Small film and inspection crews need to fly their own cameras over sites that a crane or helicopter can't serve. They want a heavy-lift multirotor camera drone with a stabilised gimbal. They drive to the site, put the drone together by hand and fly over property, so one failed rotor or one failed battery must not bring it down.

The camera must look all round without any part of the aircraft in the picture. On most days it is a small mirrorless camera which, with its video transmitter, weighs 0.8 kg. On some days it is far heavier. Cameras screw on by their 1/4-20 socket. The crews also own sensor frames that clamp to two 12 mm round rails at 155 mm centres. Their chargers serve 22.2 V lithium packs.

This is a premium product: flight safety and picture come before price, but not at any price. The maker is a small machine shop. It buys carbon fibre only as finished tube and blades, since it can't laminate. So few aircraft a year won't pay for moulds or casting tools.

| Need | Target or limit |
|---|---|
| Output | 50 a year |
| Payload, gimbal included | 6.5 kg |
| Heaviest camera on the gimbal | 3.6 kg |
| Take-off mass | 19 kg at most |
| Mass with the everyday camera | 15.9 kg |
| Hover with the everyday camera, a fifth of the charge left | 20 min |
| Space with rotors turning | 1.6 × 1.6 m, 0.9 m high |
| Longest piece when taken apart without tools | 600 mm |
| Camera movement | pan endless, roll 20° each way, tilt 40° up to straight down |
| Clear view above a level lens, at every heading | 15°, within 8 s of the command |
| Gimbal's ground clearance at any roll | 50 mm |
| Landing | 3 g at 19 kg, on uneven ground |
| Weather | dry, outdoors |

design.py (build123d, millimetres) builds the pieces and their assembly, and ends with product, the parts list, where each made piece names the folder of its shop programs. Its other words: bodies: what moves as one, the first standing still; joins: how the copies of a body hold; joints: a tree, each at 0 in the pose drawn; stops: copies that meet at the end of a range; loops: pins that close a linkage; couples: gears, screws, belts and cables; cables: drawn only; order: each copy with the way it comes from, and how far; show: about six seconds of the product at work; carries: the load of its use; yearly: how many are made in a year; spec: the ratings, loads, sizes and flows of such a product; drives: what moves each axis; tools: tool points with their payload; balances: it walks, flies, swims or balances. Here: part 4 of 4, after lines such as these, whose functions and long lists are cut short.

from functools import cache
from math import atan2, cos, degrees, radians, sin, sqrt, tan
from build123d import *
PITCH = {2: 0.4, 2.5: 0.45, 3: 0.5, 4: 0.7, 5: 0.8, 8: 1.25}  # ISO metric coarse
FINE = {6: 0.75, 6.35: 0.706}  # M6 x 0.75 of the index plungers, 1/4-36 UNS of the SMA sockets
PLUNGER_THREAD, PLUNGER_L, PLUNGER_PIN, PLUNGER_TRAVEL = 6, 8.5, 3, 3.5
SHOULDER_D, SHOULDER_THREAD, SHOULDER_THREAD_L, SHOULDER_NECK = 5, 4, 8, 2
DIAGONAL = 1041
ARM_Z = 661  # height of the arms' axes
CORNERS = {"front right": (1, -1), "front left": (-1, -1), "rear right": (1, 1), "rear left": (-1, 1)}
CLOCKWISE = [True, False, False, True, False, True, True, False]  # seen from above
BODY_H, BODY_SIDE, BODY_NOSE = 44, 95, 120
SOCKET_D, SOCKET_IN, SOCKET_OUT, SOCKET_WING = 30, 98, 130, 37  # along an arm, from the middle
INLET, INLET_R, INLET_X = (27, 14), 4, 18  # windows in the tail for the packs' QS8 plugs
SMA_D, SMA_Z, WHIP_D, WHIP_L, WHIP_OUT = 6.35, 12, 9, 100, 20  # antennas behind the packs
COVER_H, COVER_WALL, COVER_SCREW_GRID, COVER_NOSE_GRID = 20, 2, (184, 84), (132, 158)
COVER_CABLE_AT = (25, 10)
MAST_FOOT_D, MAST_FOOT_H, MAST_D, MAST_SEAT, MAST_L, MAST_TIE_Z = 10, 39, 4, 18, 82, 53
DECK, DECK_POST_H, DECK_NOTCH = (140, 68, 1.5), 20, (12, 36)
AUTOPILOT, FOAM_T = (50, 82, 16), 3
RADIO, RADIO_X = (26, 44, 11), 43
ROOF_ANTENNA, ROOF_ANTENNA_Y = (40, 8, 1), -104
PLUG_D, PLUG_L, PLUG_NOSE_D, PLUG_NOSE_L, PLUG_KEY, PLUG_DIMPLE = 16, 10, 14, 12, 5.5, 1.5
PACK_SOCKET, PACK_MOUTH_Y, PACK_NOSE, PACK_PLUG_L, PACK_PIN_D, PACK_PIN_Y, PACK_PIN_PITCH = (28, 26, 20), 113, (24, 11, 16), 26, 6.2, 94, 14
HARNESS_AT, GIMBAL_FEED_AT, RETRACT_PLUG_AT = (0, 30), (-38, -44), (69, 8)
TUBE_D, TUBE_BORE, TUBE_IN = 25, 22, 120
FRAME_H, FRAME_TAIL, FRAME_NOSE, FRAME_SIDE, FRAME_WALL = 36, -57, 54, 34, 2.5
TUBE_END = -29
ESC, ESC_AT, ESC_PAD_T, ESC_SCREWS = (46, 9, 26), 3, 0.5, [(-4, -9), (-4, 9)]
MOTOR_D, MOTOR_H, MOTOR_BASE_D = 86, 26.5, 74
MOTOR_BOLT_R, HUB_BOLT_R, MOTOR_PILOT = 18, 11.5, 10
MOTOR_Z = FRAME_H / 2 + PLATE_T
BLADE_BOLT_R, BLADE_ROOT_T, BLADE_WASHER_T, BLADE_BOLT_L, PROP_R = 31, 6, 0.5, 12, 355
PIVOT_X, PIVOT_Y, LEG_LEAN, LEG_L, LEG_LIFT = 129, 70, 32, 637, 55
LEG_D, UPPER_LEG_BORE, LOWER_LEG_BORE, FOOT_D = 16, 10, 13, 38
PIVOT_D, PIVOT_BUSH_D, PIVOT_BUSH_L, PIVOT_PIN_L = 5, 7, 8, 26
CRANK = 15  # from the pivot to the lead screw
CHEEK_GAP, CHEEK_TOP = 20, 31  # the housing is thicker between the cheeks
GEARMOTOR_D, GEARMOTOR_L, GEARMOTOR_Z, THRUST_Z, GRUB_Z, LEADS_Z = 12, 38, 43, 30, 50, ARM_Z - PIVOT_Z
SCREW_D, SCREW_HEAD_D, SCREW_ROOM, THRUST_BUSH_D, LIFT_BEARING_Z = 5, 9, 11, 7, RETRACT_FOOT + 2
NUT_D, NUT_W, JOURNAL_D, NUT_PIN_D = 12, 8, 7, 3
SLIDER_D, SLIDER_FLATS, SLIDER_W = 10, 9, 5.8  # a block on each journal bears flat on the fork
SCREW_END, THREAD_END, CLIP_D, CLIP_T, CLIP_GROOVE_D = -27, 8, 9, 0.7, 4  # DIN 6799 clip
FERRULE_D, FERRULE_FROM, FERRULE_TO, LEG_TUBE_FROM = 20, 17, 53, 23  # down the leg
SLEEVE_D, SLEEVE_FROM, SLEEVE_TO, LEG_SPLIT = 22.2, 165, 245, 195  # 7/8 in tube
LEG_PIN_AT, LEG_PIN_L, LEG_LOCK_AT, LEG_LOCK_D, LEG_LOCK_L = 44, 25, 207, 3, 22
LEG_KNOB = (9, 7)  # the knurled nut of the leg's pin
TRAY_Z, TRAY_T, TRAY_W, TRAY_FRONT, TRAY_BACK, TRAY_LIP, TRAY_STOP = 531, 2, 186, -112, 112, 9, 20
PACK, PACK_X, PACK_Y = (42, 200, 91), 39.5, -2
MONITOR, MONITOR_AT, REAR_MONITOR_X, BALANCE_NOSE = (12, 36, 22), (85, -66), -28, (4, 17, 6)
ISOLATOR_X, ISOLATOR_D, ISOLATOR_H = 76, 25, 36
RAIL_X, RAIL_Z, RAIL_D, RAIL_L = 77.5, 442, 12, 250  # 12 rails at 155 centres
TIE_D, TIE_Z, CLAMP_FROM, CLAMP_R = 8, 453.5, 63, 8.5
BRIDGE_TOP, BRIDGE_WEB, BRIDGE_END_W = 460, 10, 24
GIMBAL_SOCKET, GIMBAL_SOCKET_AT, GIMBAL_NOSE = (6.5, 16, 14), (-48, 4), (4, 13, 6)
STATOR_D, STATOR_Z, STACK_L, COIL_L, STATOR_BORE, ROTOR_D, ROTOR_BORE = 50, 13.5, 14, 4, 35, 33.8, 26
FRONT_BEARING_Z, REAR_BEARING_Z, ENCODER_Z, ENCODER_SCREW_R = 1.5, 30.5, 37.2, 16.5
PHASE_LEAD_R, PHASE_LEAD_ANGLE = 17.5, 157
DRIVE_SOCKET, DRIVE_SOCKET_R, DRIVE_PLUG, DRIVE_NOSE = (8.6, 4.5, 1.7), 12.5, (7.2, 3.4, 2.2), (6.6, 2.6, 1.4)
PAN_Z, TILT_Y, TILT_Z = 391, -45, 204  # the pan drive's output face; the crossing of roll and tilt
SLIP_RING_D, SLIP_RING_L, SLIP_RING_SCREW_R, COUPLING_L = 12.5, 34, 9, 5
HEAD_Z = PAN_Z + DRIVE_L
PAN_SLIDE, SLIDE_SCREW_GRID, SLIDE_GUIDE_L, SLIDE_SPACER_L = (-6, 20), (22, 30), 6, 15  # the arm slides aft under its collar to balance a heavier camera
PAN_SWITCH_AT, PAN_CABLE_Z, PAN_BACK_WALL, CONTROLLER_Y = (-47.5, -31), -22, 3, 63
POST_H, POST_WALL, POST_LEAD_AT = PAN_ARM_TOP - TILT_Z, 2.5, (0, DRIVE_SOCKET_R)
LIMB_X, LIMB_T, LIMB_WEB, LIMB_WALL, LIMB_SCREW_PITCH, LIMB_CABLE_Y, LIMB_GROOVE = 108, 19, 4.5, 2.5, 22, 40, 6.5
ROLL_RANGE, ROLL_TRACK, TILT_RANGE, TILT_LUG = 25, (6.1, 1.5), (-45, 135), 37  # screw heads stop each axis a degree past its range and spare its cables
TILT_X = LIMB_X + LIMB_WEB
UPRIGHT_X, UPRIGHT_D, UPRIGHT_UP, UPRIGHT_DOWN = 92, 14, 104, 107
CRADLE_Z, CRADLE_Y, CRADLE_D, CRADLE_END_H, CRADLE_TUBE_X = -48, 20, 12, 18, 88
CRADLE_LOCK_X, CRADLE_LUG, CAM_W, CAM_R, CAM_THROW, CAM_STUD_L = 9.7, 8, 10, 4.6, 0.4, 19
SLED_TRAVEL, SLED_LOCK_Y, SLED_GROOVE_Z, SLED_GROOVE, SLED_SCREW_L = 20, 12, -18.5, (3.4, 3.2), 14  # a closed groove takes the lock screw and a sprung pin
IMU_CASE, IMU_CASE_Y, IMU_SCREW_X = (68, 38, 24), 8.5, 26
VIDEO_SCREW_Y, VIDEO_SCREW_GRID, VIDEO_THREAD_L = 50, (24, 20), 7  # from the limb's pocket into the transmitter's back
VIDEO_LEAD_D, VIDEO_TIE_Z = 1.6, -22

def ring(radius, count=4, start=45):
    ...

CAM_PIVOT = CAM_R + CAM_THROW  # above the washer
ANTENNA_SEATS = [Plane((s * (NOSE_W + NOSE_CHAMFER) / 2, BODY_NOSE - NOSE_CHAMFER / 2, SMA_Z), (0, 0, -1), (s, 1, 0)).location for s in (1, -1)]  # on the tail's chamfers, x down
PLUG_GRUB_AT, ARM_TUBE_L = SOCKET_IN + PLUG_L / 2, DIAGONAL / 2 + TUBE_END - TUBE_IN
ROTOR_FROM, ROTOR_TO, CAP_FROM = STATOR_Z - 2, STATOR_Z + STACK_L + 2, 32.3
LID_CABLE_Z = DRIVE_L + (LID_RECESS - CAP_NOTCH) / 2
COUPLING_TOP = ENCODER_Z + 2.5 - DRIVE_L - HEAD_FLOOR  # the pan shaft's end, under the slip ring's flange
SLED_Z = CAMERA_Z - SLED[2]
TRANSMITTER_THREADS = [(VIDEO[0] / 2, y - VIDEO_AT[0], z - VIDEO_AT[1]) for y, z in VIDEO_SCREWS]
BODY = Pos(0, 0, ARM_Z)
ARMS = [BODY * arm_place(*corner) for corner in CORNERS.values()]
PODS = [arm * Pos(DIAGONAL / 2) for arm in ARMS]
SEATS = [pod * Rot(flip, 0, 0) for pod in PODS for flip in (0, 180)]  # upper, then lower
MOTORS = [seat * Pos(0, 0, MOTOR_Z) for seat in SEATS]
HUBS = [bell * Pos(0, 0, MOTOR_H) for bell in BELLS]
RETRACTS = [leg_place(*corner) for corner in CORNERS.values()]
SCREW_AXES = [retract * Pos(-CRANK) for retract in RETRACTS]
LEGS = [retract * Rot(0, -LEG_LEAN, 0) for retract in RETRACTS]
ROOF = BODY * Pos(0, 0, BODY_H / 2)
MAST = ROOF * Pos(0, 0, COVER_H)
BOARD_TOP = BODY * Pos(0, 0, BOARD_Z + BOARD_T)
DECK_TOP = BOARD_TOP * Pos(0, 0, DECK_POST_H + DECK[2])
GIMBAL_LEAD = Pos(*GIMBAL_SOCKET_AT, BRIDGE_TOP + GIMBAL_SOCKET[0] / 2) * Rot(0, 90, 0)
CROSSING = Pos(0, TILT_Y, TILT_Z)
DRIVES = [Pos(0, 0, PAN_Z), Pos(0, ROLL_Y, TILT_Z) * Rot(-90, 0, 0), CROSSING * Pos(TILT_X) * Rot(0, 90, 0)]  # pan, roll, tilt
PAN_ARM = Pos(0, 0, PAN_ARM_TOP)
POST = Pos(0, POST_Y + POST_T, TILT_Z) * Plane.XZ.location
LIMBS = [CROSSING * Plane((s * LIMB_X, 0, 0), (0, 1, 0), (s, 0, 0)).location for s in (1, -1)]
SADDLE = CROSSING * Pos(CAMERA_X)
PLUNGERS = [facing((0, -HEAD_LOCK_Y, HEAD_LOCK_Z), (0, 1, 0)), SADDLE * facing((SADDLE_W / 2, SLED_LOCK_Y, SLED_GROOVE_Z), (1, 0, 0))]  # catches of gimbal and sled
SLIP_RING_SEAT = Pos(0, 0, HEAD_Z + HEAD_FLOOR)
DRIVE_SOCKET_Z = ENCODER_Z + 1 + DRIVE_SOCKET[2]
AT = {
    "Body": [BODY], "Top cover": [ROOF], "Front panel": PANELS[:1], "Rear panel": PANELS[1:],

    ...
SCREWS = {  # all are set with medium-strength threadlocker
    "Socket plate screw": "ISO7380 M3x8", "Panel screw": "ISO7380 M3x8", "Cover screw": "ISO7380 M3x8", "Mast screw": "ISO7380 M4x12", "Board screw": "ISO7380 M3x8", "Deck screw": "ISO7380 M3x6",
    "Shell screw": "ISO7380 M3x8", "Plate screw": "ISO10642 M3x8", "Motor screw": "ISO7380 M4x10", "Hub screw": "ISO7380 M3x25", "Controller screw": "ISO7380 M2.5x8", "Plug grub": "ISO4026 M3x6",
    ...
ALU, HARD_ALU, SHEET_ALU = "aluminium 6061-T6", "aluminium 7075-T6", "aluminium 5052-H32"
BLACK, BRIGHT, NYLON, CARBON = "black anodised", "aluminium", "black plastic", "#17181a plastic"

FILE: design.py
MADE = {
    (ALU, BLACK): ["Body", "Mast foot", "Pod frame", "Retract housing", "Leg sleeve", "Hanger", "Rail clamp", "Bridge", "Drive housing", "Drive cap", "Drive lid", "Pan head",
                   "Pan arm", "Post", "Yoke", "Limb", "Tilt hub", "Cradle end", "Saddle", "Sled", "Cage side", "Motor plate", "Hub cap", "Pan collar"],
    (HARD_ALU, BLACK): ["Arm spigot", "Prop hub"],
    (HARD_ALU, "#c9ccd0 anodised"): ["Cheek", "Cross bar"],
    (HARD_ALU, BRIGHT): ["Drive shaft"],
    ("stainless steel 303", "blackened steel"): ["Idler housing", "Idler axle"],
    (SHEET_ALU, BLACK): ["Front panel", "Rear panel", "Deck", "Tray", "Pan arm lid", "Post lid", "Yoke lid"],
    (SHEET_ALU, "dark grey anodised"): ["Socket plate"],
    ("PA12", NYLON): ["Top cover", "Pod shell", "IMU case"],
    ("alloy steel 42CrMo4", "nickel"): ["Lead screw", "Trunnion"],  # bought quenched and tempered
    ("phosphor bronze", "bronze"): ["Drive nut"],
    ("stainless steel 303", "stainless steel"): ["Slider"],
    ("FR4", "green"): ["Backplane"],
}


def thread(male, d, start, end, pitch=None):
    return {"male": male, "d": d, "pitch": pitch or (PITCH | FINE)[d], "from": list(start), "to": list(end)}


def unit(name, material, finish, grams, *threads, **more):
    return {"bought": name, "material": material, "finish": finish, "grams": grams, **({"threads": list(threads)} if threads else {}), **more}


def carbon_tube(d, bore, length, note=""):
    return unit(f"carbon fibre tube {d:g} x {bore:g}, cut to {length:g}{note}", "carbon fibre", CARBON, round(0.00122 * (d * d - bore * bore) * length, 1))


def thumb_screw(d, length, high, grams):
    return unit(f"knurled thumb screw M{d} x {length}, with collar and nylon locking patch, head {4 * d} x {high}", "stainless steel 303", "blackened steel", grams, thread(True, d, (0, 0, 0), (0, 0, -length)))


def shoulder_screw(length, grams):
    return unit(f"fitted shoulder screw {SHOULDER_D} f9 x {length}, M{SHOULDER_THREAD}, 12.9", "alloy steel 12.9", "blackened steel", grams,
                thread(True, SHOULDER_THREAD, (0, 0, -length - SHOULDER_NECK), (0, 0, -length - SHOULDER_THREAD_L)))


def ring_screw(length, grams):
    return unit(f"ring-head thumb screw M{LEG_LOCK_D} x {length} with nylon locking patch, stainless", "stainless steel 304", "stainless steel", grams, thread(True, LEG_LOCK_D, (0, 0, 0), (0, 0, -length)))


def whip(band):
    return unit(f"rigid right-angle whip antenna {band}, {WHIP_L} long, SMA", "ABS", NYLON, 9, thread(False, SMA_D, (0, 0, 3), (0, 0, 9)))


ROTOR_MOTOR = "brushless outrunner motor 86 x 26.5, 170 KV, 36N42P, 6S, 36 A"
TORQUE_MOTOR = "frameless torque motor 50 x 14, bore 26, 0.42 N m"
GEARMOTOR = "planetary gear motor 12 mm, 12 V, 300 rpm, 0.03 N m, with Hall encoder and JST SH plug"
CAMERA_KIT = "mirrorless 4K camera, Micro Four Thirds, with battery, 20 mm lens and cap"
VIDEO_KIT = "HD video transmitter 5.8 GHz, 24 V 7 W, with blade antenna and four M3 threads in its back"
SLIP_RING = f"flanged capsule slip ring {SLIP_RING_D} x {SLIP_RING_L}, 24 ways of 2 A, with plugs"
CABLE_TIE = unit("cable tie 2.5 x 100, nylon, 80 N", "PA6", NYLON, 0.3, flexible=True)
CATCH = "index plunger M6x0.75, pin 3, travel 3.5, no rest position"
CAM_LEVER = "quick-release cam lever 28 long, with stainless M3 x 19 stud"
BOUGHT = {
    "Arming switch": unit("lit arming switch 24 x 7, 5 V, snap-in", "ABS", "dark grey plastic", 4),
    "Pack socket": unit("QS8 right-angle board socket, 2 poles, 180 A lasting and 300 A peak", "PA6", NYLON, 22),
    "Pack plug": unit("QS8-S anti-spark plug, 2 poles, 180 A lasting and 300 A peak", "PA6", NYLON, 20),
    "Antenna socket": unit("SMA screw-in socket 1/4-36 with coaxial tail and U.FL plug", "brass", "gold", 4, thread(True, SMA_D, (0, 0, 0), (0, 0, -5)), thread(True, SMA_D, (0, 0, 9), (0, 0, 2))),
    "Control antenna": whip("2.4 GHz"), "Telemetry antenna": whip("915 MHz"),
    "Roof antenna": unit("adhesive strip antenna 2.4 GHz, 40 x 8, with U.FL lead", "FR4", NYLON, 1),
    "Roof grommet": unit("slit rubber cable bush for a 10 hole, bore 3.1", "rubber", "black rubber", 0.3),
    "Slot liner": unit("oval rubber grommet for a 30 x 11 slot in 2 mm sheet", "rubber", "black rubber", 0.5),
    "Mast tie": CABLE_TIE, "Video tie": CABLE_TIE,
    "Mast": carbon_tube(MAST_D, 2, MAST_L),
    "GNSS puck": unit("GNSS receiver with compass, 5 V", "ABS", NYLON, 24),
    "Arm socket": unit("floating blind-mate board socket, keyed, 4 x 40 A and 4 signal contacts", "PA6", NYLON, 14),
    "Arm plug": unit("keyed cable plug, 4 x 40 A and 4 signal contacts", "PA6", NYLON, 10),
    "Deck post": unit("aluminium hexagon pillar 20 long, with M3 stud and tapped hole", "aluminium", BRIGHT, 1.4, thread(True, 3, (0, 0, 0), (0, 0, -6)), thread(False, 3, (0, 0, DECK_POST_H), (0, 0, DECK_POST_H - 7))),
    "Damping pad": unit("adhesive damping foam pad 12 x 12 x 3", "foam", "grey foam", 0.2),
    "Autopilot": unit("autopilot with redundant inertial sensors and barometer, 5 V 2 W", "ABS", NYLON, 38),
    "Control receiver": unit("radio control receiver 2.4 GHz for two antennas, 5 V", "ABS", NYLON, 14),
    "Telemetry radio": unit("telemetry radio 915 MHz, 5 V 1 W", "ABS", "grey plastic", 16),
    "Arm tube": carbon_tube(TUBE_D, TUBE_BORE, ARM_TUBE_L, ", both ends cross-drilled in one jig"),
    "Spigot pin": {"bought": "ISO2338 3x28"}, "Pod pin": {"bought": "ISO2338 3x35"},
    "Arm lock screw": thumb_screw(5, 16, 11.5, 16.2),
    "Lamp": unit("LED navigation lamp 12 V 1 W, M8 stud", "aluminium", "white", 6, thread(True, 8, (0, 0, 0), (0, 0, -10))),
    "Speed controller": unit("brushless speed controller 6S, 40 A, on a tapped heat spreader", "aluminium", "blue anodised", 26, *[thread(False, 2.5, (x, 0, z), (x, -6, z)) for x, z in ESC_SCREWS]),
    "Thermal pad": unit("silicone thermal pad 42 x 26 x 0.5, 3 W/mK, punched", "silicone", "grey rubber", 1.4),
    "Motor base": unit(ROTOR_MOTOR, "aluminium", BLACK, 46, *[thread(False, 4, (x, y, 0), (x, y, 7)) for x, y in ring(MOTOR_BOLT_R)]),
    "Motor stator": unit(ROTOR_MOTOR, "copper on silicon steel", "copper", 104),
    "Motor bearings": unit(ROTOR_MOTOR, "steel", "steel", 14),
    "Motor magnets": unit(ROTOR_MOTOR, "neodymium", "nickel", 22),
    "Motor bell": unit(ROTOR_MOTOR, "aluminium and steel", BLACK, 54, *[thread(False, 3, (x, y, MOTOR_H), (x, y, MOTOR_H - 5.9)) for x, y in ring(HUB_BOLT_R)]),
    "Blade CW": unit("carbon propeller blade 28 x 9.2 in with bushed root, clockwise", "carbon fibre", "#2b2e33 plastic", 42),
    "Blade CCW": unit("carbon propeller blade 28 x 9.2 in with bushed root, counterclockwise", "carbon fibre", "#2b2e33 plastic", 42),
    "Blade bolt": shoulder_screw(BLADE_BOLT_L, 4.3), "Blade nut": {"bought": "ISO10511 M4"},
    "Blade washer": unit("plastic friction washer 5.1 x 16 x 0.5, nylon", "PA6", NYLON, 0.1),
    "Cheek spacer": unit(f"aluminium round spacer M3 x {CHEEK_GAP}, threaded, outside 6", "aluminium", BRIGHT, 1.1, thread(False, 3, (0, 0, 0), (0, 0, CHEEK_GAP))),
    "Pivot pin": unit(f"ground pin {PIVOT_D} f7 x {PIVOT_PIN_L}, chromed", "steel C45", "chrome", 3.9),
    "Cheek dowel": {"bought": "ISO2338 4x26"}, "Retract dowel": {"bought": "ISO2338 5x16"},
    "Pivot bush": unit("wrapped composite bush 5 x 7 x 8", "tin-plated steel", "zinc steel", 1.1),
    "Thrust clip": {"bought": "DIN6799 4"}, "Lift bearing outer": {"bought": "BEARING 685"}, "Lift bearing inner": {"bought": "BEARING 685"},
    "Thrust bush": unit("flanged bronze bush 5 x 7 x 8, flange 10 x 1.5", "bronze", "bronze", 2.1),
    "Gearmotor": unit(GEARMOTOR, "steel", "zinc steel", 18),
    "Gearmotor shaft": unit(GEARMOTOR, "steel", "steel", 0.6),
    "Bore plug": unit("ribbed tube plug for a 12 bore, domed head 15.5", "PA6", NYLON, 0.8),
    "Grommet": unit("slit rubber cable bush for an 8 hole, bore 6.2", "rubber", "black rubber", 0.1),
    "Long grommet": unit("slit rubber cable bush for an 8 hole, bore 6.2, 10 long", "rubber", "black rubber", 0.3),
    "Wide grommet": unit("slit rubber cable bush for a 10 hole, bore 8.2", "rubber", "black rubber", 0.2),
    "Cable sleeve": unit("silicone sleeving 3 x 0.55, cut to 6 and slit", "silicone", "black rubber", 0.1),
    "Upper leg": carbon_tube(LEG_D, UPPER_LEG_BORE, LEG_SPLIT - LEG_TUBE_FROM, ", cross-drilled"),
    "Lower leg": carbon_tube(LEG_D, LOWER_LEG_BORE, LEG_L + 4 - LEG_SPLIT, ", cross-drilled"),
    "Foot": unit("rubber ball foot 38 for 16 tube", "rubber", "black rubber", 30),
    "Leg pin": ring_screw(LEG_PIN_L, 3.5), "Leg lock screw": ring_screw(LEG_LOCK_L, 3.3),
    "Leg knob": unit("knurled aluminium thumb nut M3, 9 x 7", "aluminium", BLACK, 0.9, thread(False, LEG_LOCK_D, (0, 0, 0), (0, 0, LEG_KNOB[1]))),
    "Pack": unit("lithium polymer pack 6S 22.2 V 16 Ah 10C, 250 Wh/kg, with balance lead", "lithium polymer", "#4b5354 plastic", 1420),
    "Strap": unit("rubber-coated hook-and-loop battery strap 20 x 400 with buckle", "fabric", "black fabric", 8, flexible=True),
    "Cell monitor": unit("cell voltage monitor 6S with buzzer", "ABS", NYLON, 10),
    "Balance plug": unit("balance lead plug, 7 ways", "PA6", "#a3202a plastic", 3),
    "Gimbal socket": unit("XT30 (2+2) cable socket, 15 A and two signal contacts", "PA6", NYLON, 2.5),
    "Gimbal plug": unit("XT30 (2+2) cable plug, 15 A and two signal contacts", "PA6", NYLON, 2),
    "Isolator": unit("captive silicone isolator 25 x 36 for hanging loads, M4 stud and tapped hole, 120 N", "aluminium and silicone", BLACK, 22,
                     thread(True, 4, (0, 0, 0), (0, 0, -6)), thread(False, 4, (0, 0, ISOLATOR_H), (0, 0, ISOLATOR_H - 9))),
    "Rail": carbon_tube(RAIL_D, RAIL_D - 2, RAIL_L),
    "Tie rod": carbon_tube(TIE_D, TIE_D - 2, 2 * (RAIL_X + CLAMP_R)),
    "Stator stack": unit(TORQUE_MOTOR, "laminated silicon steel", "steel", 69.3),
    "Stator windings": unit(TORQUE_MOTOR, "copper, potted", "copper", 43),
    "Drive rotor": unit(TORQUE_MOTOR, "steel ring with neodymium magnets", "nickel", 48.8),
    "Output bearing outer": {"bought": "BEARING 6805"}, "Output bearing inner": {"bought": "BEARING 6805"},
    "Rear bearing outer": {"bought": "BEARING 6802"}, "Rear bearing inner": {"bought": "BEARING 6802"},
    "Encoder magnet": unit("ring magnet 17 x 12 x 2.5, magnetised across, neodymium", "neodymium", "nickel", 2.1),
    "Encoder board": unit("ring servo driver 39 mm with magnetic encoder, 24 V 13 A peak, CAN, two low 6-way sockets", "FR4", "green", 4),
    "Drive plug": unit("low keyed 6-way plug of a drive's lead, two 3 A contacts a pole and CAN", "PA6", "white plastic", 0.1),
    "Slip ring": unit(SLIP_RING, "ABS", NYLON, 10), "Slip ring rotor": unit(SLIP_RING, "ABS", NYLON, 5),
    "Slip ring coupling": unit("silicone tube 10 x 5, cut to 5 and slit", "silicone", "black rubber", 0.3),
    "Catch body": unit(CATCH, "steel", "blackened steel", 2.6, thread(True, PLUNGER_THREAD, (0, 0, 0), (0, 0, -PLUNGER_L))), "Catch pin": unit(CATCH, "steel", NYLON, 2.2),
    "Slide guide": shoulder_screw(SLIDE_GUIDE_L, 3.4), "Slide screw": thumb_screw(4, 30, 9.5, 10.3), "Sled screw": thumb_screw(3, SLED_SCREW_L, 7.5, 3.9),
    "Slide spacer": unit("aluminium round spacer M4 x 15, plain, outside 8", "aluminium", BRIGHT, 1.4),
    "Gimbal switch": unit("latching push switch 7 mm, 24 V 3 A, snap-in", "ABS", NYLON, 4),
    "Gimbal controller": unit("three-axis gimbal controller 24 V 15 A with electronic main switch and four outputs limited to 6 A, CAN", "FR4", "green", 18),
    "Upright": carbon_tube(UPRIGHT_D, UPRIGHT_D - 2, UPRIGHT_UP + UPRIGHT_DOWN, ", ground to h9"),
    "Cradle tube": carbon_tube(CRADLE_D, CRADLE_D - 2, 2 * CRADLE_TUBE_X, ", ground to h9, with an engraved scale"),
    "Tube cap": unit("rubber end cap for 14 tube", "rubber", "black rubber", 1),
    "Lever screw": unit("lever screw M3 x 16, stainless with nylon locking patch and aluminium lever", "stainless steel 303", "#b3202c anodised", 3.4, thread(True, 3, (0, 0, 0), (0, 0, -16))),
    "Cam lever": unit(CAM_LEVER, "aluminium", "#b3202c anodised", 3),
    "Cam stud": unit(CAM_LEVER, "stainless steel 303", "stainless steel", 2.3, thread(True, 3, (0, 0, -CAM_PIVOT - 2), (0, 0, -CAM_PIVOT - CAM_STUD_L))),
    "Cam washer": {"bought": "ISO7089 M3"}, "Cam nut": {"bought": "ISO4035 M3"},
    "IMU board": unit("inertial sensor module 24 V 0.3 W with its own regulator, CAN", "FR4", "green", 4),
    "Camera": unit(CAMERA_KIT, "magnesium", NYLON, 560, thread(False, 6.35, (0, 0, 0), (0, 0, 6.5), 1.27)),
    "Camera screw": unit("camera screw 1/4-20 UNC x 9", "stainless steel 303", "stainless steel", 6, thread(True, 6.35, (0, 0, 0), (0, 0, -9), 1.27)),
    "Lens": unit(CAMERA_KIT, "aluminium", BRIGHT, 130),
    "Lens cap": unit(CAMERA_KIT, "ABS", NYLON, 7),
    "Video transmitter": unit(VIDEO_KIT, "aluminium", BRIGHT, 130, *[thread(False, 3, (x, y, z), (x - VIDEO_THREAD_L, y, z)) for x, y, z in TRANSMITTER_THREADS]),
    "Video antenna": unit(VIDEO_KIT, "ABS", NYLON, 8),
    "Video plug": unit("slim micro HDMI plug of a thin video lead", "ABS", NYLON, 1),
}
PIECES = {name: {"folder": name.lower().replace(" ", "_"), "material": material, "finish": finish} for (material, finish), names in MADE.items() for name in names}
PIECES |= BOUGHT | {name: {"bought": size, "finish": "blackened steel"} for name, size in SCREWS.items()}
PIECES["Lead screw"]["threads"] = [thread(True, SCREW_D, (0, 0, SCREW_END), (0, 0, THREAD_END))]
PIECES["Drive nut"]["threads"] = [thread(False, SCREW_D, (0, NUT_D / 2, 0), (0, -NUT_D / 2, 0))]


def share(name, k=0, of=1):
    """The names of the k-th of so many equal shares of a piece's copies."""
    each = len(AT[name]) // of
    return [f"{name}-{k * each + i + 1}" for i in range(each)]


def shares(names, k=0, of=1):
    return [copy for name in names for copy in share(name, k, of)]


def place_of(copy):
    name, _, number = copy.rpartition("-")
    return AT[name][int(number) - 1]


def point(place, *at):
    return [round(v, 3) for v in (place * Pos(*at)).position]


def way(place, *along):
    return [round(v, 5) for v in (place * Pos(*along)).position - place.position]


def hinge(name, parent, child, place, axis=(0, 0, 1), **more):
    return {"name": name, "type": "hinge", "on": parent, "moves": child, "at": point(place, 0, 0, 0), "axis": way(place, *axis), **more}


def put(names, along=(0, 0, 1), travel=40, seen_from=None):
    """Steps that bring copies in along a direction of their own, or of the place named."""
    steps = {}
    for copy in [names] if isinstance(names, str) else names:
        steps.setdefault(tuple(round(v, 4) + 0 for v in way(seen_from or place_of(copy), *along)), []).append(copy)
    return [{"put": some, "from": list(direction), "travel": travel} for direction, some in steps.items()]


def first(*names):
    return [{"put": list(names)}]


def group(name, steps, place, along, travel):
    return [{"group": name, "steps": steps}, {"put": ["@" + name], "from": way(place, *along), "travel": travel}]


ABOVE, BELOW, WORLD = (0, 0, 1), (0, 0, -1), Pos()
ROTORS = [f"{corner} {deck} rotor" for corner in CORNERS for deck in ("upper", "lower")]
DRIVE_FIXED = ["Drive housing", "Drive cap", "Cap screw", "Stator stack", "Stator windings", "Output bearing outer", "Encoder board", "Encoder screw"]
DRIVE_TURNING = ["Drive shaft", "Drive rotor", "Output bearing inner", "Encoder magnet"]

bodies = {"frame": ["Body-1"]}
joints, stops, drives, couples, loops = [], [], [], [], []
joins = [["Arming switch-1", "Front panel-1", "snap"], ["Mast-1", "Mast foot-1", "glue"], ["GNSS puck-1", "Mast-1", "glue"], ["Mast tie-1", "Mast-1", "tie"], ["Video tie-1", "Upright-2", "tie"],
         ["Slip ring coupling-1", "Drive shaft-1", "press"], ["Slip ring rotor-1", "Slip ring coupling-1", "press"],
         ["Gimbal switch-1", "Pan arm-1", "snap"], ["Rear bearing outer-4", "Idler housing-1", "press"], ["Rear bearing inner-4", "Idler axle-1", "press"], ["Cable sleeve-4", "Drive cap-3", "glue"]]
for n in (1, 2):
    joins += [[f"Pack socket-{n}", "Backplane-1", "solder"], [f"Tube cap-{n}", f"Upright-{n}", "press"], [f"Tilt hub-{n}", f"Upright-{n}", "clamp"], *[[tube, f"Cradle end-{n}", "glue"] for tube in share("Cradle tube")]]
LINED = {"Grommet": 2 * ["Yoke-1"] + share("Limb"), "Long grommet": share("Retract housing") + 2 * ["Yoke-1"], "Wide grommet": ["Pan collar-1", "Pan arm-1", *3 * ["Post-1"], "Yoke-1"],
         "Roof grommet": ["Top cover-1"], "Slot liner": 3 * ["Body-1"], "Cable sleeve": share("Drive cap")}
joins += [[liner, wall, "press"] for name, walls in LINED.items() for liner, wall in zip(share(name), walls)]

TAPED = [("Control receiver-1", "Deck-1"), ("Telemetry radio-1", "Deck-1"), ("Gimbal socket-1", "Bridge-1"), ("Gimbal controller-1", "Pan arm-1"), ("IMU board-1", "IMU case-1"),
         *[(pad, other) for pad in share("Damping pad") for other in ("Deck-1", "Autopilot-1")], *[(monitor, "Tray-1") for monitor in share("Cell monitor")], ("Roof antenna-1", "Top cover-1")]
joins += [[*pair, "glue"] for pair in TAPED]
joins += [[*pair, "press"] for pair in zip(shares(["Pack plug", "Balance plug", "Gimbal plug", "Video plug", "Drive plug"]),
                                           shares(["Pack socket", "Cell monitor", "Gimbal socket", "Camera", "Video transmitter", "Encoder board"]) + ["Encoder board-3"])]
joins += [[strap, other, "tie"] for k in (0, 1) for strap in share("Strap", k, 2) for other in (f"Pack-{k + 1}", "Tray-1")]
joins += [["Saddle-1", "Cradle tube-1", "clamp"], *[[f"Cradle end-{n}", f"Upright-{n}", "clamp"] for n in (1, 2)]]
joins += [["Bridge-1", rail, "clamp"] for rail in share("Rail")]

# Rotors: direct drive at 0.056 N m per ampere, 24 A lasting and 36 A peak; 3,770 rpm without load
blade_count = {True: 0, False: 0}
rotor_blades = []
for k, name in enumerate(ROTORS):
    rotor_blades.append(share("Blade CW" if CLOCKWISE[k] else "Blade CCW", blade_count[CLOCKWISE[k]], 4))
    blade_count[CLOCKWISE[k]] += 1
    bodies[name] = shares(["Motor bell", "Motor magnets", "Prop hub", "Hub cap", "Hub screw", "Blade bolt", "Blade washer", "Blade nut"], k, 8) + rotor_blades[k]
    joints.append(hinge(name, "frame", name, Pos(MOTORS[k].position), BELOW if CLOCKWISE[k] else ABOVE))
    drives.append({"joint": name, "by": [f"Motor stator-{k + 1}", f"Motor bell-{k + 1}"], "rated": 1.3, "peak": 2, "speed": 22600, "brake": False})

# Retracts: 0.03 N m on an M5 screw at 24 %, lifting against a ball bearing, gives 56 N at the nut and 0.8 N m at the level fork.
# Going down, the nut clamps the fork against the housing's foot, which takes up all play. A 3 g landing at 19 kg gives 47 N m a leg and puts 3.2 kN on the nut:
# 250 MPa in the screw's groove, 140 MPa in the nut's journals, 70 MPa under the sliders, 260 MPa at the root of the fork's slot, 120 MPa at the leg tube's pin hole,
# and 130 to 140 MPa of shear in the dowels over the pivot and in the body. Drifting sideways at half that force raises each 1.8 times.
LOCK_TURNS = (LEG_LOCK_L + 1) / PITCH[LEG_LOCK_D] * 360
for k, corner in enumerate(CORNERS):
    n, (leg, nut, screw, extension, lock) = k + 1, [f"{corner} {name}" for name in ("leg", "nut", "screw", "leg extension", "leg lock")]
    bodies[leg] = shares(["Trunnion", "Pivot bush", "Upper leg", "Leg sleeve", "Leg pin", "Leg knob"], k, 4)
    bodies[extension], bodies[lock] = shares(["Lower leg", "Foot"], k, 4), [f"Leg lock screw-{n}"]
    bodies[nut] = [f"Drive nut-{n}"]
    bodies[screw] = shares(["Lead screw", "Gearmotor shaft", "Shaft grub", "Thrust clip", "Lift bearing inner"], k, 4)
    joints += [hinge(leg, "frame", leg, RETRACTS[k], (0, -1, 0), range=[0, LEG_LIFT]), hinge(screw, "frame", screw, SCREW_AXES[k]),
               hinge(nut, "frame", nut, SCREW_AXES[k], BELOW, type="slide"),
               hinge(lock, leg, lock, AT["Leg lock screw"][k], type="screw", pitch=PITCH[LEG_LOCK_D], range=[0, LOCK_TURNS], comes_out=True),
               hinge(extension, leg, extension, LEGS[k] * Pos(0, 0, -LEG_SPLIT), BELOW, type="slide", range=[0, SLEEVE_TO - LEG_SPLIT + 2], comes_out=True, lifted=True,
                     after={lock: LOCK_TURNS}, holds_by=[f"Leg lock screw-{n}", f"Lower leg-{n}"])]
    stops.append({"joint": leg, "at": 0, "between": [f"Trunnion-{n}", f"Retract housing-{n}"]})
    for side, copy in zip(("first", "second"), share("Slider", k, 4)):
        slider = f"{corner} {side} slider"
        bodies[slider] = [copy]
        joints.append(hinge(slider, leg, slider, place_of(copy), (-1, 0, 0), type="slide"))
        loops.append({"between": [slider, nut], "at": point(place_of(copy), 0, 0, SLIDER_W / 2), "axis": way(RETRACTS[k], 0, 1, 0)})
    couples.append({"follows": screw, "drive": nut, "ratio": 360 / PITCH[SCREW_D], "between": [f"Lead screw-{n}", f"Drive nut-{n}"]})
    drives.append({"joint": leg, "by": [f"Gearmotor-{n}", f"Gearmotor shaft-{n}"], "rated": 0.8, "peak": 2.2, "speed": 10, "brake": True})  # its brake is the self-locking screw
    joins += [[f"Arm tube-{n}", f"Arm spigot-{n}", "glue"], [f"Arm tube-{n}", f"Pod frame-{n}", "glue"], [f"Arm socket-{n}", "Backplane-1", "solder"],
              [f"Spigot pin-{n}", f"Arm spigot-{n}", "press"], [f"Pod pin-{n}", f"Pod frame-{n}", "press"],
              *[[dowel, "Body-1", "press"] for dowel in share("Retract dowel", k, 4)],
              *[[bush, f"Trunnion-{n}", "press"] for bush in share("Pivot bush", k, 4)], *[[f"Pivot pin-{n}", cheek, "press"] for cheek in share("Cheek", k, 4)],
              *[[insert, f"Retract housing-{n}", "press"] for insert in shares(["Thrust bush", "Lift bearing outer", "Cheek dowel"], k, 4)], [f"Thrust clip-{n}", f"Lead screw-{n}", "snap"],
              [f"Bore plug-{n}", f"Retract housing-{n}", "press"], [f"Leg sleeve-{n}", f"Upper leg-{n}", "glue"], [f"Foot-{n}", f"Lower leg-{n}", "glue"],
              [f"Rail clamp-{n}", f"Rail-{k % 2 + 1}", "clamp"], [f"Rail clamp-{n}", f"Tie rod-{k // 2 + 1}", "glue"]]

# Gimbal: each drive's case rides on the link before it; balanced, no axis asks much over 0.1 N m of its drive. A 3.6 kg camera balances about pan with the arm slid 19 aft
bodies["pan collar"] = shares(["Pan collar", "Slide guide", "Slide spacer", "Slide screw", "Slip ring rotor", "Slip ring coupling"]) + share("Shaft screw", 0, 2) + shares(DRIVE_TURNING, 0, 3) + ["Rear bearing inner-1", "Wide grommet-1"]
bodies["pan arm"] = (shares(["Pan arm", "Pan arm lid", "Gimbal controller", "Gimbal switch", "Post", "Post lid", "Post screw", "Roll drive screw"]) + share("Lid screw")[:6]
                     + shares(DRIVE_FIXED, 1, 3) + ["Rear bearing outer-2", "Drive plug-2", "Cable sleeve-2"] + share("Wide grommet")[1:5] + share("Stop screw", 0, 2))
bodies["roll arm"] = (shares(["Yoke", "Yoke lid", "Limb", "Limb screw", "Tilt drive screw", "Drive lid", "Drive lid screw", "Idler housing", "Video transmitter", "Video antenna", "Video screw"]) + share("Shaft screw", 1, 2)
                      + shares(DRIVE_TURNING, 1, 3) + shares(DRIVE_FIXED, 2, 3) + ["Rear bearing inner-2", "Rear bearing outer-3", "Rear bearing outer-4", "Wide grommet-6", "Video plug-2"]
                      + share("Lid screw")[6:] + share("Grommet") + share("Long grommet")[4:] + share("Drive plug", 1, 2) + share("Cable sleeve", 1, 2) + share("Stop screw", 1, 2))
bodies["cradle"] = (shares(["Idler axle", "Tilt hub", "Tilt hub screw", "Upright", "Tube cap", "Cradle end", "Cradle tube", "Saddle", "Sled screw", "IMU case", "IMU board", "IMU screw", "Cam stud", "Cam washer", "Cam nut", "Video tie"])
                    + share("Lever screw")[1:] + shares(DRIVE_TURNING, 2, 3) + ["Rear bearing inner-3", "Rear bearing inner-4", "Catch body-2"])
bodies["camera"] = shares(["Sled", "Camera", "Camera screw", "Lens", "Lens cap"]) + ["Video plug-1"]
joints += [hinge("pan", "frame", "pan collar", DRIVES[0]),
           hinge("pan balance", "pan collar", "pan arm", PAN_ARM, (0, 1, 0), type="slide", range=list(PAN_SLIDE), holds_by=["Slide spacer-1", "Pan arm-1"]),
           hinge("roll", "pan arm", "roll arm", DRIVES[1], range=[-ROLL_RANGE, ROLL_RANGE]), hinge("tilt", "roll arm", "cradle", DRIVES[2], range=list(TILT_RANGE)),
           hinge("camera balance", "cradle", "camera", SADDLE * Pos(0, 0, SLED_Z), (0, 1, 0), type="slide", range=[-SLED_TRAVEL, SLED_TRAVEL], holds_by=["Sled screw-1", "Sled-1"])]
stops += [{"joint": "pan balance", "at": end, "between": ["Pan arm-1", guide]} for end, guide in zip(PAN_SLIDE, ("Slide guide-2", "Slide guide-1"))]
stops += [{"joint": "camera balance", "at": s * SLED_TRAVEL, "between": ["Sled-1", stop]} for s, stop in ((-1, "Catch pin-2"), (1, "Sled screw-1"))]
for n, (catch, parent, lever_name) in enumerate((("gimbal catch", "frame", "right cam lever"), ("camera catch", "cradle", "left cam lever")), 1):
    bodies[catch], bodies[lever_name] = [f"Catch pin-{n}"], [f"Cam lever-{n}"]
    joints += [hinge(catch, parent, catch, PLUNGERS[n - 1], type="slide", range=[0, PLUNGER_TRAVEL], holds_by=[f"Catch pin-{n}", f"Catch body-{n}"]),
               hinge(lever_name, "cradle", lever_name, AT["Cam lever"][n - 1], (-1, 0, 0), range=[0, 90], holds_by=[f"Cam lever-{n}", f"Cam stud-{n}"])]
for n, (axis, speed) in enumerate((("pan", 200), ("roll", 100), ("tilt", 100)), 1):
    drives.append({"joint": axis, "by": [f"Stator stack-{n}", f"Drive rotor-{n}"], "rated": 0.42, "peak": 1.2, "speed": speed, "brake": False})
    joins += [[f"Stator stack-{n}", f"Drive housing-{n}", "glue"], [f"Drive rotor-{n}", f"Drive shaft-{n}", "glue"], [f"Encoder magnet-{n}", f"Drive shaft-{n}", "glue"],
              [f"Output bearing outer-{n}", f"Drive housing-{n}", "press"], [f"Output bearing inner-{n}", f"Drive shaft-{n}", "press"],
              [f"Rear bearing outer-{n}", f"Drive cap-{n}", "press"], [f"Rear bearing inner-{n}", f"Drive shaft-{n}", "press"]]


def arm_steps(k):
    n = k + 1
    steps = first(f"Pod frame-{n}") + put(f"Arm tube-{n}", BELOW) + put(f"Pod pin-{n}") + put(f"Arm spigot-{n}", BELOW, 50) + put(f"Spigot pin-{n}")
    steps += put(f"Arm plug-{n}", BELOW) + put(f"Plug grub-{n}") + put(f"Lamp-{n}")
    for j in (2 * k, 2 * k + 1):
        steps += put(f"Thermal pad-{j + 1}", ABOVE, 40, WORLD) + put(f"Speed controller-{j + 1}", ABOVE, 40, WORLD) + put(share("Controller screw", j, 8))
    for j in (2 * k, 2 * k + 1):
        motor = first(*shares(["Motor base", "Motor stator", "Motor bearings", "Motor magnets", "Motor bell"], j, 8)) + put(share("Motor plate", j, 8), BELOW) + put(share("Motor screw", j, 8))
        steps += group(f"motor {j + 1}", motor, SEATS[j], ABOVE, 30) + put(share("Plate screw", j, 8))
    for shell in share("Pod shell", k, 4):
        steps += put(shell, (0, 1, 0), 70)
    return group(f"arm {n}", steps + put(share("Shell screw", k, 4)), ARMS[k], (1, 0, 0), 60) + put(f"Arm lock screw-{n}")


def propeller_steps(k):
    steps = (first(f"Prop hub-{k + 1}") + put(share("Blade washer", 2 * k, 16)) + put(rotor_blades[k], ABOVE, 20, HUBS[k]) + put(share("Blade washer", 2 * k + 1, 16))
             + put(share("Hub cap", k, 8)) + put(share("Blade bolt", k, 8)) + put(share("Blade nut", k, 8)))
    return group(f"propeller {k + 1}", steps, HUBS[k], ABOVE, 30) + put(share("Hub screw", k, 8))


def retract_steps(k):
    n, (front, back), hand = k + 1, share("Cheek", k, 4), list(CORNERS.values())[k]
    spindle = first(f"Gearmotor-{n}", f"Gearmotor shaft-{n}") + put(f"Lead screw-{n}", BELOW, 20) + put(f"Shaft grub-{n}")
    trunnion = first(f"Trunnion-{n}") + put(share("Pivot bush", k, 4))
    steps = (first(f"Retract housing-{n}") + put(f"Long grommet-{n}", travel=15) + put(f"Thrust bush-{n}", travel=110) + put([f"Lift bearing outer-{n}", f"Lift bearing inner-{n}"], BELOW)
             + group(f"spindle {n}", spindle, WORLD, ABOVE, 160) + put(f"Thrust clip-{n}", (1, 0, 0), 16) + put(f"Gearmotor grub-{n}") + put(f"Bore plug-{n}") + put(share("Cheek dowel", k, 4))
             + put(f"Drive nut-{n}", BELOW, 35, WORLD) + put(share("Slider", k, 4), travel=15) + put(front) + put(f"Cheek spacer-{n}") + put(share("Cheek screw", 2 * k, 8)) + group(f"trunnion {n}", trunnion, RETRACTS[k], (1, 0, 0), 45)
             + put(back, BELOW) + put(share("Cheek screw", 2 * k + 1, 8)) + put(f"Pivot pin-{n}"))
    return put(share("Retract dowel", k, 4), travel=20) + group(f"retract {n}", steps, RETRACTS[k], (0, -hand[0] * hand[1], 0), 30) + put(share("Retract bolt", k, 4))


def leg_steps(k):
    n = k + 1
    upper = first(f"Upper leg-{n}") + put(f"Leg sleeve-{n}", BELOW)
    lower = first(f"Lower leg-{n}") + put(f"Foot-{n}", BELOW)
    return (group(f"upper leg {n}", upper, LEGS[k], BELOW, 40) + put(f"Leg pin-{n}", travel=30) + put(f"Leg knob-{n}", travel=15)
            + group(f"lower leg {n}", lower, LEGS[k], BELOW, 60) + put(f"Leg lock screw-{n}", travel=30))


def drive_steps(n):
    return (first(f"Drive housing-{n}") + put([f"Output bearing outer-{n}", f"Output bearing inner-{n}"], travel=50) + put(f"Drive shaft-{n}", travel=60)
            + put([f"Stator stack-{n}", f"Stator windings-{n}", f"Drive rotor-{n}"], travel=45) + put([f"Rear bearing outer-{n}", f"Rear bearing inner-{n}"]) + put(f"Drive cap-{n}") + put(share("Cap screw", n - 1, 3))
            + put(f"Cable sleeve-{n}", travel=12) + put(f"Encoder magnet-{n}") + put(f"Encoder board-{n}") + put(share("Encoder screw", n - 1, 3)))


def cradle_steps():
    steps = first("Saddle-1") + put(share("Cradle tube"), travel=170) + put(share("Lever screw")[1:])
    for n in (1, 2):  # a cam lever is screwed in standing open, and its nut locks it to fold straight down
        steps += (put(f"Cradle end-{n}", (1, 0, 0)) + put(f"Upright-{n}", BELOW, 190) + put(f"Tube cap-{n}", BELOW)
                  + put(f"Cam washer-{n}") + put([f"Cam lever-{n}", f"Cam stud-{n}"]) + put(f"Cam nut-{n}") + put(f"Tilt hub-{n}", ABOVE, 130, WORLD))
    imu = first("IMU case-1") + put("IMU board-1", (0, 1, 0))
    return steps + group("inertial sensor", imu, WORLD, BELOW, 30) + put(share("IMU screw")) + put("Idler axle-1") + put(share("Tilt hub screw", 1, 2))


def gimbal_steps():
    """Plugs pass the bare holes; each slit bush and lid goes on when the leads under it are laid and plugged. The two leads of the limbs are laid in the yoke first
    and reach the controller last; the inertial sensor's is drawn through the tilt shaft as the cradle goes on; the pan drive's is plugged as the head is lowered."""
    lid_screws, wide_grommets = share("Lid screw"), share("Wide grommet")
    tilt = drive_steps(3) + put("Limb-1", BELOW) + put(share("Tilt drive screw", 0, 2)) + put(share("Stop screw", 1, 2))
    idler = (first("Idler housing-1") + put(["Rear bearing outer-4", "Rear bearing inner-4"], BELOW) + put("Limb-2", BELOW) + put(share("Tilt drive screw", 1, 2))
             + put(["Video transmitter-1", "Video antenna-1"], (-1, 0, 0)) + put(share("Video screw")))
    head = first("Pan head-1") + put(["Slip ring-1", "Slip ring rotor-1"], travel=45) + put(share("Slip ring screw"))
    roll_arm = (drive_steps(2) + put(share("Stop screw", 0, 2)) + put("Yoke-1", BELOW) + put(share("Shaft screw", 1, 2)) + put(share("Grommet", 0, 2) + wide_grommets[5:], travel=8) + put(share("Long grommet")[4:], travel=15)
                + group("tilt drive", tilt, LIMBS[0], ABOVE, 30) + put(share("Limb screw", 0, 2)) + group("cradle", cradle_steps(), WORLD, (-1, 0, 0), 12) + put(share("Tilt hub screw", 0, 2))
                + put(share("Drive plug", 1, 2), travel=12) + put("Grommet-3", travel=8) + put("Cable sleeve-4", travel=12) + put("Drive lid-1") + put(share("Drive lid screw"))
                + group("idler", idler, LIMBS[1], ABOVE, 30) + put(share("Limb screw", 1, 2)) + put("Grommet-4", travel=20)
                + [{"put": ["Yoke lid-1"], "path": [[0, -5, 0], [0, 0, 60]]}] + put(lid_screws[6:], travel=15))
    return (drive_steps(1) + put("Slip ring coupling-1", travel=12) + put("Drive plug-1", travel=12) + group("pan head", head, WORLD, ABOVE, 30) + put(share("Head screw"))
            + put("Pan collar-1", BELOW) + put(share("Shaft screw", 0, 2)) + put("Wide grommet-1", travel=8) + put("Pan arm-1", BELOW) + put(share("Slide guide"))
            + put("Gimbal controller-1", travel=50) + put("Gimbal switch-1") + put("Post-1", BELOW) + put(share("Post screw"))
            + group("roll arm", roll_arm, WORLD, (0, -1, 0), 60) + put(share("Roll drive screw")) + put("Drive plug-2", travel=25) + put(wide_grommets[2:5], travel=25) + put(wide_grommets[1], travel=8)
            + put("Post lid-1", BELOW) + put(lid_screws[3:6]) + put("Pan arm lid-1", BELOW, 12) + put(lid_screws[:3], travel=15) + put(share("Slide spacer"), travel=25) + put(share("Slide screw"), travel=60))


def hub_steps():
    board = first("Backplane-1") + put(shares(["Arm socket", "Pack socket"]))
    return (first("Body-1") + put(share("Slot liner"), BELOW, 10) + put(share("Socket plate")) + put(share("Socket plate screw")) + group("backplane", board, WORLD, ABOVE, 50) + put(share("Board screw"), travel=50)
            + put(share("Deck post"), travel=50) + put(share("Antenna socket"), travel=15) + put(["Front panel-1", "Rear panel-1"]) + put(share("Panel screw")) + put("Arming switch-1"))


def roof_steps():
    """The bay stays open until the gimbal's feed and the four retracts are plugged into the backplane."""
    roof = (first("Top cover-1") + put("Mast foot-1") + put("Mast screw-1") + put("Mast-1") + put("GNSS puck-1") + put("Roof grommet-1", travel=8) + [{"put": ["Mast tie-1"], "in_place": "tied"}]
            + put("Roof antenna-1", travel=25))
    return (put("Deck-1") + put(share("Deck screw")) + put(share("Damping pad")) + put("Autopilot-1") + put(["Control receiver-1", "Telemetry radio-1"])
            + group("roof", roof, WORLD, ABOVE, 40) + put(share("Cover screw")))


def cage_steps():
    steps = (first("Bridge-1") + put("Gimbal socket-1", ABOVE, 20, WORLD) + put(share("Rail"), travel=150)
             + put(share("Rail clamp", 0, 2), (0, -1, 0), 40, WORLD) + put(share("Rail clamp", 1, 2), (0, 1, 0), 40, WORLD) + put(share("Tie rod"), travel=180) + put(share("Rail screw")) + put(share("Isolator")))
    for k in (0, 1):
        steps += group(f"cross bar {k + 1}", first(f"Cross bar-{k + 1}") + put(share("Hanger", k, 2), (1, 0, 0), 50), WORLD, ABOVE, 30)
    steps += put("Tray-1") + put(share("Hanger screw"), travel=45) + put(share("Cell monitor")) + put(share("Balance plug"))
    return put(share("Cage side")) + put(share("Cage screw")) + group("tray and rails", steps, WORLD, BELOW, 70) + put(share("Cross bar screw"))


camera = first("Camera-1", "Lens-1", "Lens cap-1") + put("Sled-1", BELOW) + put("Camera screw-1")

order = (hub_steps() + cage_steps() + [step for k in range(4) for step in retract_steps(k)] + roof_steps() + [step for k in range(4) for step in arm_steps(k) + leg_steps(k)]
         + [{"group": "gimbal", "steps": gimbal_steps()}, {"put": ["@gimbal"], "turn": {"at": [0, 0, HEAD_Z], "axis": [0, 0, 1], "angle": -90}, "from": list(BELOW), "travel": 40}]
         + [{"put": ["Catch body-1", "Catch pin-1"], "path": [[0, 20, 0], [0, 0, -25], [0, 160, 0]]}] + put("Lever screw-1") + put("Gimbal plug-1", travel=12)
         + group("camera", camera, WORLD, (0, -1, 0), 90) + put(["Catch body-2", "Catch pin-2"], travel=15) + put("Sled screw-1", travel=16) + [{"put": ["Video plug-1"], "path": [[-8, 0, 0], [0, 0, 120], [0, -120, 0]]}]
         + put("Video plug-2", travel=12) + [{"put": ["Video tie-1"], "in_place": "tied"}]
         + put(share("Pack"), (0, -1, 0), 230) + [{"put": share("Strap"), "in_place": "threaded"}] + put(share("Pack plug")) + put(["Control antenna-1", "Telemetry antenna-1"], travel=12)
         + [step for k in range(8) for step in propeller_steps(k)])


def cable(d, colour, *stops):
    """A cable through stops (body, point); it passes each stop midway between the directions from the last and to the next."""
    points = [Vector(at) for _, at in stops]
    legs = [(b - a).normalized() for a, b in zip(points, points[1:])]
    ways = [(a + b).normalized() for a, b in zip(legs[:1] + legs, legs + legs[-1:])]
    return {"d": d, "finish": f"{colour} rubber", "through": [[body, [round(v, 2) for v in at], [round(v, 3) for v in to]] for (body, _), at, to in zip(stops, points, ways)]}


def run(place, *points, body="frame"):
    return [(body, point(place, *at)) for at in points]


def down_the_post(x, lift):
    """From the gimbal controller through the pan arm's back; a lifted cable takes the outside of the bend."""
    z = PAN_CABLE_Z + lift
    return run(PAN_ARM, (x, CONTROLLER_Y + 24, -12), (x, 106, z), (x, 116, z), (x, 130, z), (x, 140 + lift, -35), (x, 140 + lift, -48), (x, 140 + lift, 37 - POST_H), body="pan arm")


def to_the_limb(s):
    """Through the roll shaft, along the yoke and out through a limb's wall."""
    inside = [(1.4, 128), (2, 121), (6, 117.3), (14, 117), (28, 117.5), (42, 121), (92, 122), (107, 122), (111.8, 118.5), (112.5, 110), (112.5, 96), (113, 52), (116, 43), (121, LIMB_CABLE_Y), (LIMB_X + LIMB_T, LIMB_CABLE_Y)]
    return run(POST, (1.4 * s, 14, 7), (1.4 * s, 3, 11), (1.4 * s, 0, 19), (1.4 * s, 0, 26), body="pan arm") + run(CROSSING, *[(s * x, y, 0) for x, y in inside], body="roll arm")


# Rails: two 6S packs of 160 A each, 22.2 V, 72 A in hover and 91 A at 19 kg, 192 A lasting and 288 A peak -> 10 mm2 leads -> QS8 plugs, 180 A lasting and 300 A peak each (pulling them is the isolation)
#   -> three 60 A fuses and a switch each on the backplane -> VBAT. The switches conduct both ways, so the packs take the energy of braking rotors; one opens only if its pack keeps drawing on the other;
#   it then tells the autopilot, which lands, or resets it once the packs' voltages agree.
#   Flight packs carry no cut-off of their own, which would drop the aircraft: each has a cell monitor with a buzzer, and the autopilot reads its voltage and lands.
#   VBAT, 36 A peak a rotor -> its own 40 A fuse -> its own pair of contacts in the arm socket and plug -> 14 AWG pair -> 40 A controller -> three phase wires; no brake, position from back-EMF.
#   VBAT behind a 15 A fuse, and CAN from the autopilot -> XT30 socket and plug -> slip ring, eight 2 A ways a pole and two for CAN -> gimbal controller, which its switch wakes -> four switched outputs, each limited
#   to 6 A, on 22 AWG cores with CAN: roll drive; tilt drive and on to the inertial sensor, which has its own regulator; video transmitter; and pan drive, back up through the slip ring on three more ways a pole.
#   A drive takes 0.7 A from the packs at its rated torque and 5.4 A at its peak; the controller keeps the sum under 15 A.
#   12 V 3 A, backplane regulator -> four lamps through the arm plugs (0.33 A), and an H-bridge for each retract motor, limited to 0.45 A. The backplane's retract controller counts each motor's encoder:
#   it stops a rising leg by count, runs a falling one slowly onto its stop, switches off when the pulses cease, and reports all four down to the autopilot.
#   Retracts' 5 V 0.5 A, a regulator of its own on the 12 V rail -> retract controller, and each encoder behind a 0.1 A resettable fuse. It meets the autopilot only through two 4k7 resistors.
#   5 V 2 A, two backplane regulators of 5.4 V joined by diodes -> autopilot -> GNSS puck, control receiver, telemetry radio and arming switch. Each radio has a whip outside; the receiver's second antenna lies under the nylon roof.
#   Stop: the arming switch and the transmitter's stop switch take the throttle signals from all eight controllers.
cables = []
ARM_IN = SOCKET_IN + PLUG_L - DIAGONAL / 2
ESC_FACE = FRAME_SIDE - FRAME_WALL - ESC_PAD_T - ESC[1] + 2
LID_CABLE_X = TILT_X + LID_CABLE_Z
DRIVE_PLUG_X = TILT_X + DRIVE_SOCKET_Z + DRIVE_PLUG[2] / 2
for seat in SEATS:
    for d, colour, y, z, x in ((3.2, "red", 4.6, 1.8, -13), (3.2, "black", 4.6, -1.8, -13), (1.6, "white", 3.4, 4.6, -8)):
        cables.append(cable(d, colour, *run(seat, (ARM_IN, y, z), (ARM_IN + 30, y, z), (TUBE_END - 20, y, z), (TUBE_END + 2, y, z), (x - 3, 11, 1.5 * z), (x, ESC_FACE, 2 * z))))
    cables += [cable(2.6, "black", *run(seat, (x, 27, ESC[2] / 2 - 1), (x, 24, MOTOR_Z - 2), (x, 22.5, MOTOR_Z + 6))) for x in (-3.5, 0, 3.5)]
for k, (sx, sy) in enumerate(CORNERS.values()):
    cables.append(cable(1.8, "black", *run(PODS[k], (ARM_IN, 3.4, -4.6), (ARM_IN + 30, 3.4, -4.6), (TUBE_END - 20, 3.4, -4.6), (TUBE_END, 3.4, -4.6), (20, 0, -2), (34, 0, 0), (FRAME_NOSE - 10, 0, 0))))
    cables.append(cable(2.4, "black", *run(RETRACTS[k], (-CRANK, 0, GEARMOTOR_Z + GEARMOTOR_L), (-CRANK, 0, LEADS_Z - 8), (-CRANK - 7, 0, LEADS_Z), (-33, 0, LEADS_Z), (-40.5, 0, LEADS_Z - 8), (-40.5, 0, LEADS_Z - 22)),
                        *run(BODY, (sx * 92, sy * 38, -31), (sx * 84, sy * 24, -31), (sx * 80, sy * 10, -25), (sx * 80, sy * 8, -17), (sx * 80, sy * 8, -6), (sx * 74, sy * 8, 0), (sx * RETRACT_PLUG_AT[0], sy * RETRACT_PLUG_AT[1], -7.5))))
for s, seat in zip((1, -1), ANTENNA_SEATS):
    for colour, k in (("red", 1), ("black", -1)):
        x, at_pack, z = s * INLET_X + k * PACK_PIN_PITCH / 2, s * PACK_X + 5 * k, TRAY_Z + 71 - ARM_Z
        cables.append(cable(7, colour, *run(BODY, (at_pack, PACK_Y + PACK[1] / 2 - 4, z), (at_pack, 142, z), (0.8 * at_pack + 0.2 * x, 165, z + 8), ((at_pack + x) / 2, 174, z / 2), (x + s, 165, -8), (x, 146, 0), (x, PACK_MOUTH_Y + PACK_PLUG_L, 0))))
    cables.append(cable(2, "black", *run(DECK_TOP, (s * RADIO_X, RADIO[1] / 2, 6), (s * (RADIO_X - 4), 32, 8), (s * AUTOPILOT[0] / 2, 33, 10))))
    cables.append(cable(1.4, "black", *run(DECK_TOP, (s * (RADIO_X + 7), RADIO[1] / 2, 6), (s * (RADIO_X + 5), 50, 5), (s * 33, 92, 3)), *run(BODY * seat, (0, 0, -12), (0, 0, -5))))
cables += [
    cable(1.4, "black", *run(DECK_TOP, (RADIO_X, -RADIO[1] / 2, 6), (RADIO_X - 3, -50, 12)), *run(ROOF, (20, -88, 12), (8, ROOF_ANTENNA_Y + 4, COVER_H - COVER_WALL - 1))),
    cable(3, "red", *run(AT["Balance plug"][0], (0, 0, 12), (-1, 0, 22), (-5, -12, 33), (PACK_X + PACK[0] / 2 - MONITOR_AT[0], -28, 40))),
    cable(3, "red", *run(AT["Balance plug"][1], (0, 0, 12), (-1, 0, 20), (-9, 2, 29), (PACK_Y + PACK[1] / 2 - 4 - TRAY_BACK - MONITOR[0] / 2, 4, 31))),
    cable(4, "black", *run(DECK_TOP, (0, AUTOPILOT[1] / 2, 10), (0, 52, 7), (0, 50, -4)), *run(BOARD_TOP, (0, 38, 15), (*HARNESS_AT, 9))),
    cable(2, "black", *run(BODY, (0, 10 - BODY_NOSE, 0), (0, -85, 4), (0, -55, 19), (0, -AUTOPILOT[1] / 2, 20))),
    cable(3, "black", *run(MAST, (-6, 4, 100), (-9, 4, 76), (0, 3.5, MAST_TIE_Z + 4), (0, 3.5, MAST_TIE_Z - 3), (19, 9, 22), (*COVER_CABLE_AT, 4), (*COVER_CABLE_AT, -4), (20, 10, -13.5))),
    cable(4.5, "black", *run(BODY, (*GIMBAL_FEED_AT, -9), (-38, -32, -7), (-38, -5, 2), (-36, 28, 2), (-25, 48, 2), (-8, 68, 2), (0, 86, 2), (0, 98, 1), (0, 107.5, -8), (0, 107.5, -15), (-3, 107.5, -23), (-14, 112, -36)),
          *run(WORLD, (-30, 116, 616), (-52, 116, 612), (-56, 116, 590), (-58, 118, 550), (-60, 118, 511), (-60, 80, 476), (-62, 30, 467)), *run(GIMBAL_LEAD, (0, 1, -10), (0, 0, 0))),
    cable(4.5, "black", *run(AT["Gimbal plug"][0], (0, 0, 10), (0, -0.5, 17)), *run(WORLD, (-6, 1.5, BRIDGE_TOP + GIMBAL_SOCKET[0] / 2))),
    cable(2.5, "black", *run(Pos(0, 0, HEAD_Z), (0, SLIP_RING_D / 2, 24), (0, 8.4, 20), (0, 9.1, 15), (0, 9.3, 10), (0, 10.6, 6)), *run(AT["Drive plug"][0], (0, 0, DRIVE_PLUG[2]))),
    cable(4.5, "black", *run(SLIP_RING_SEAT, (0, 0, COUPLING_TOP - COUPLING_L), body="pan collar"), *run(PAN_ARM, (0, 0, -14), body="pan collar"),
          *run(PAN_ARM, (0, 5, -27), (0, 22, -33), (0, 37, -26), (0, CONTROLLER_Y - 22, -12), body="pan arm")),
    cable(2, "black", *run(PAN_ARM, (-10, *PAN_SWITCH_AT), (-4, -40, -32), (-4, -20, -35), (4, 0, -35), (10, 30, -30), (10, CONTROLLER_Y - 20, -12), body="pan arm")),
    cable(2.5, "black", *down_the_post(-1.6, 0), *run(POST, (-3, 27, 8), (-1, 17, 11), (*POST_LEAD_AT, 17), body="pan arm"), *run(AT["Drive plug"][1], (0, 0, DRIVE_PLUG[2]), body="pan arm")),
    cable(2.5, "black", *down_the_post(1.6, 0), *to_the_limb(1),
          *run(CROSSING, (131, LIMB_CABLE_Y, 0), (140, 43, 0), (149, 41, 0), (LID_CABLE_X, 34, 0), (LID_CABLE_X, 28, 0), (LID_CABLE_X, 20, 0), (DRIVE_PLUG_X, DRIVE_SOCKET_R + DRIVE_PLUG[1] / 2, 0), body="roll arm")),
    cable(2, "black", *down_the_post(0, 2.4), *to_the_limb(-1)),
    cable(1.6, "black", *run(CROSSING, (DRIVE_PLUG_X, DRIVE_PLUG[1] / 2 - DRIVE_SOCKET_R, 0), (153.6, -6, 0), (149, 0, 0), body="roll arm"),
          *run(CROSSING, (112, 0, 0), (104, 0, -3), (103.3, 0, -10), (103.3, 0, -19), (98, 14, -27), (84, 33, -36), (68, 36, -52), body="cradle"),
          *run(SADDLE, (32, 37, -68), (8, 35, -74), (2, 26, -76), (0, IMU_CASE_Y + 10, -76), body="cradle")),
    cable(VIDEO_LEAD_D, "black", *run(AT["Video plug"][0], (0, 0, 10), (1, 2, 16), body="camera"),  # outside, with a loop for the sled's travel and one for the tilt
          *run(CROSSING, (-87, 34, 2), (-90, 40, -8), (-91, 28, -11), (-92, 10, -13), body="cradle"), *run(AT["Video tie"][0], *[(0, (UPRIGHT_D + VIDEO_LEAD_D) / 2, z) for z in (-2, 2)], body="cradle"),
          *run(CROSSING, (-95, 10, -31), body="cradle"), *run(CROSSING, (-110, 16, -44), (-114, 15, -68), (-123, 12, -82), (-131, 10, -68), body="roll arm"), *run(AT["Video plug"][1], (0, 0, 18), (0, 0, 10), body="roll arm")),
]
for k, drive in enumerate(DRIVES):  # phase leads from the windings to the driver
    cables.append(cable(2.4, "black", *run(drive * Rot(0, 0, PHASE_LEAD_ANGLE) * Pos(PHASE_LEAD_R), (2.5, 0, STATOR_Z + STACK_L + COIL_L - 0.5), (0, 0, CAP_FROM + 1), (0, 0, ENCODER_Z + 1), (-2.5, 4, ENCODER_Z + 2),
                                           body=("frame", "pan arm", "roll arm")[k])))

product = {
    "name": "Coaxial octocopter camera drone",
    "yearly": 50,
    "pieces": PIECES, "bodies": bodies, "joins": joins, "joints": joints, "stops": stops, "loops": loops, "couples": couples, "drives": drives, "order": order, "cables": cables,
    "balances": True,
    "tools": [{"on": "Bridge-1", "at": [0, 0, RAIL_Z], "payload_kg": 6.5}, {"on": "Sled-1", "at": [0, TILT_Y, TILT_Z], "payload_kg": 3.6}],
    "carries": [{"on": ["Bridge-1"], "newtons": 64}],
    "show": [{"move": {rotor: 720 for rotor in ROTORS}, "seconds": 1, "steady": True},
             {"move": {**{rotor: 2160 for rotor in ROTORS}, **{f"{corner} leg": LEG_LIFT for corner in CORNERS}}, "seconds": 2, "steady": True},
             {"move": {**{rotor: 3240 for rotor in ROTORS}, "pan": 120, "tilt": 70, "roll": 15}, "seconds": 1.5, "steady": True},
             {"move": {**{rotor: 4320 for rotor in ROTORS}, "pan": -60, "tilt": -20, "roll": -15}, "seconds": 1.5, "steady": True},
             {"move": {**{rotor: 5760 for rotor in ROTORS}, **{f"{corner} leg": 0 for corner in CORNERS}, "pan": 0, "tilt": 0, "roll": 0}, "seconds": 2, "steady": True}],
    "spec": {"grams": 15900, "volts": 22.2, "mates": [["Camera screw-1", "1/4-20"]],
             "loads": [{"on": "Foot-1", "newtons": 140, "way": list(ABOVE), "at": point(AT["Foot"][0], 0, 0, 0)}]},  # a 3 g landing at 19 kg
}
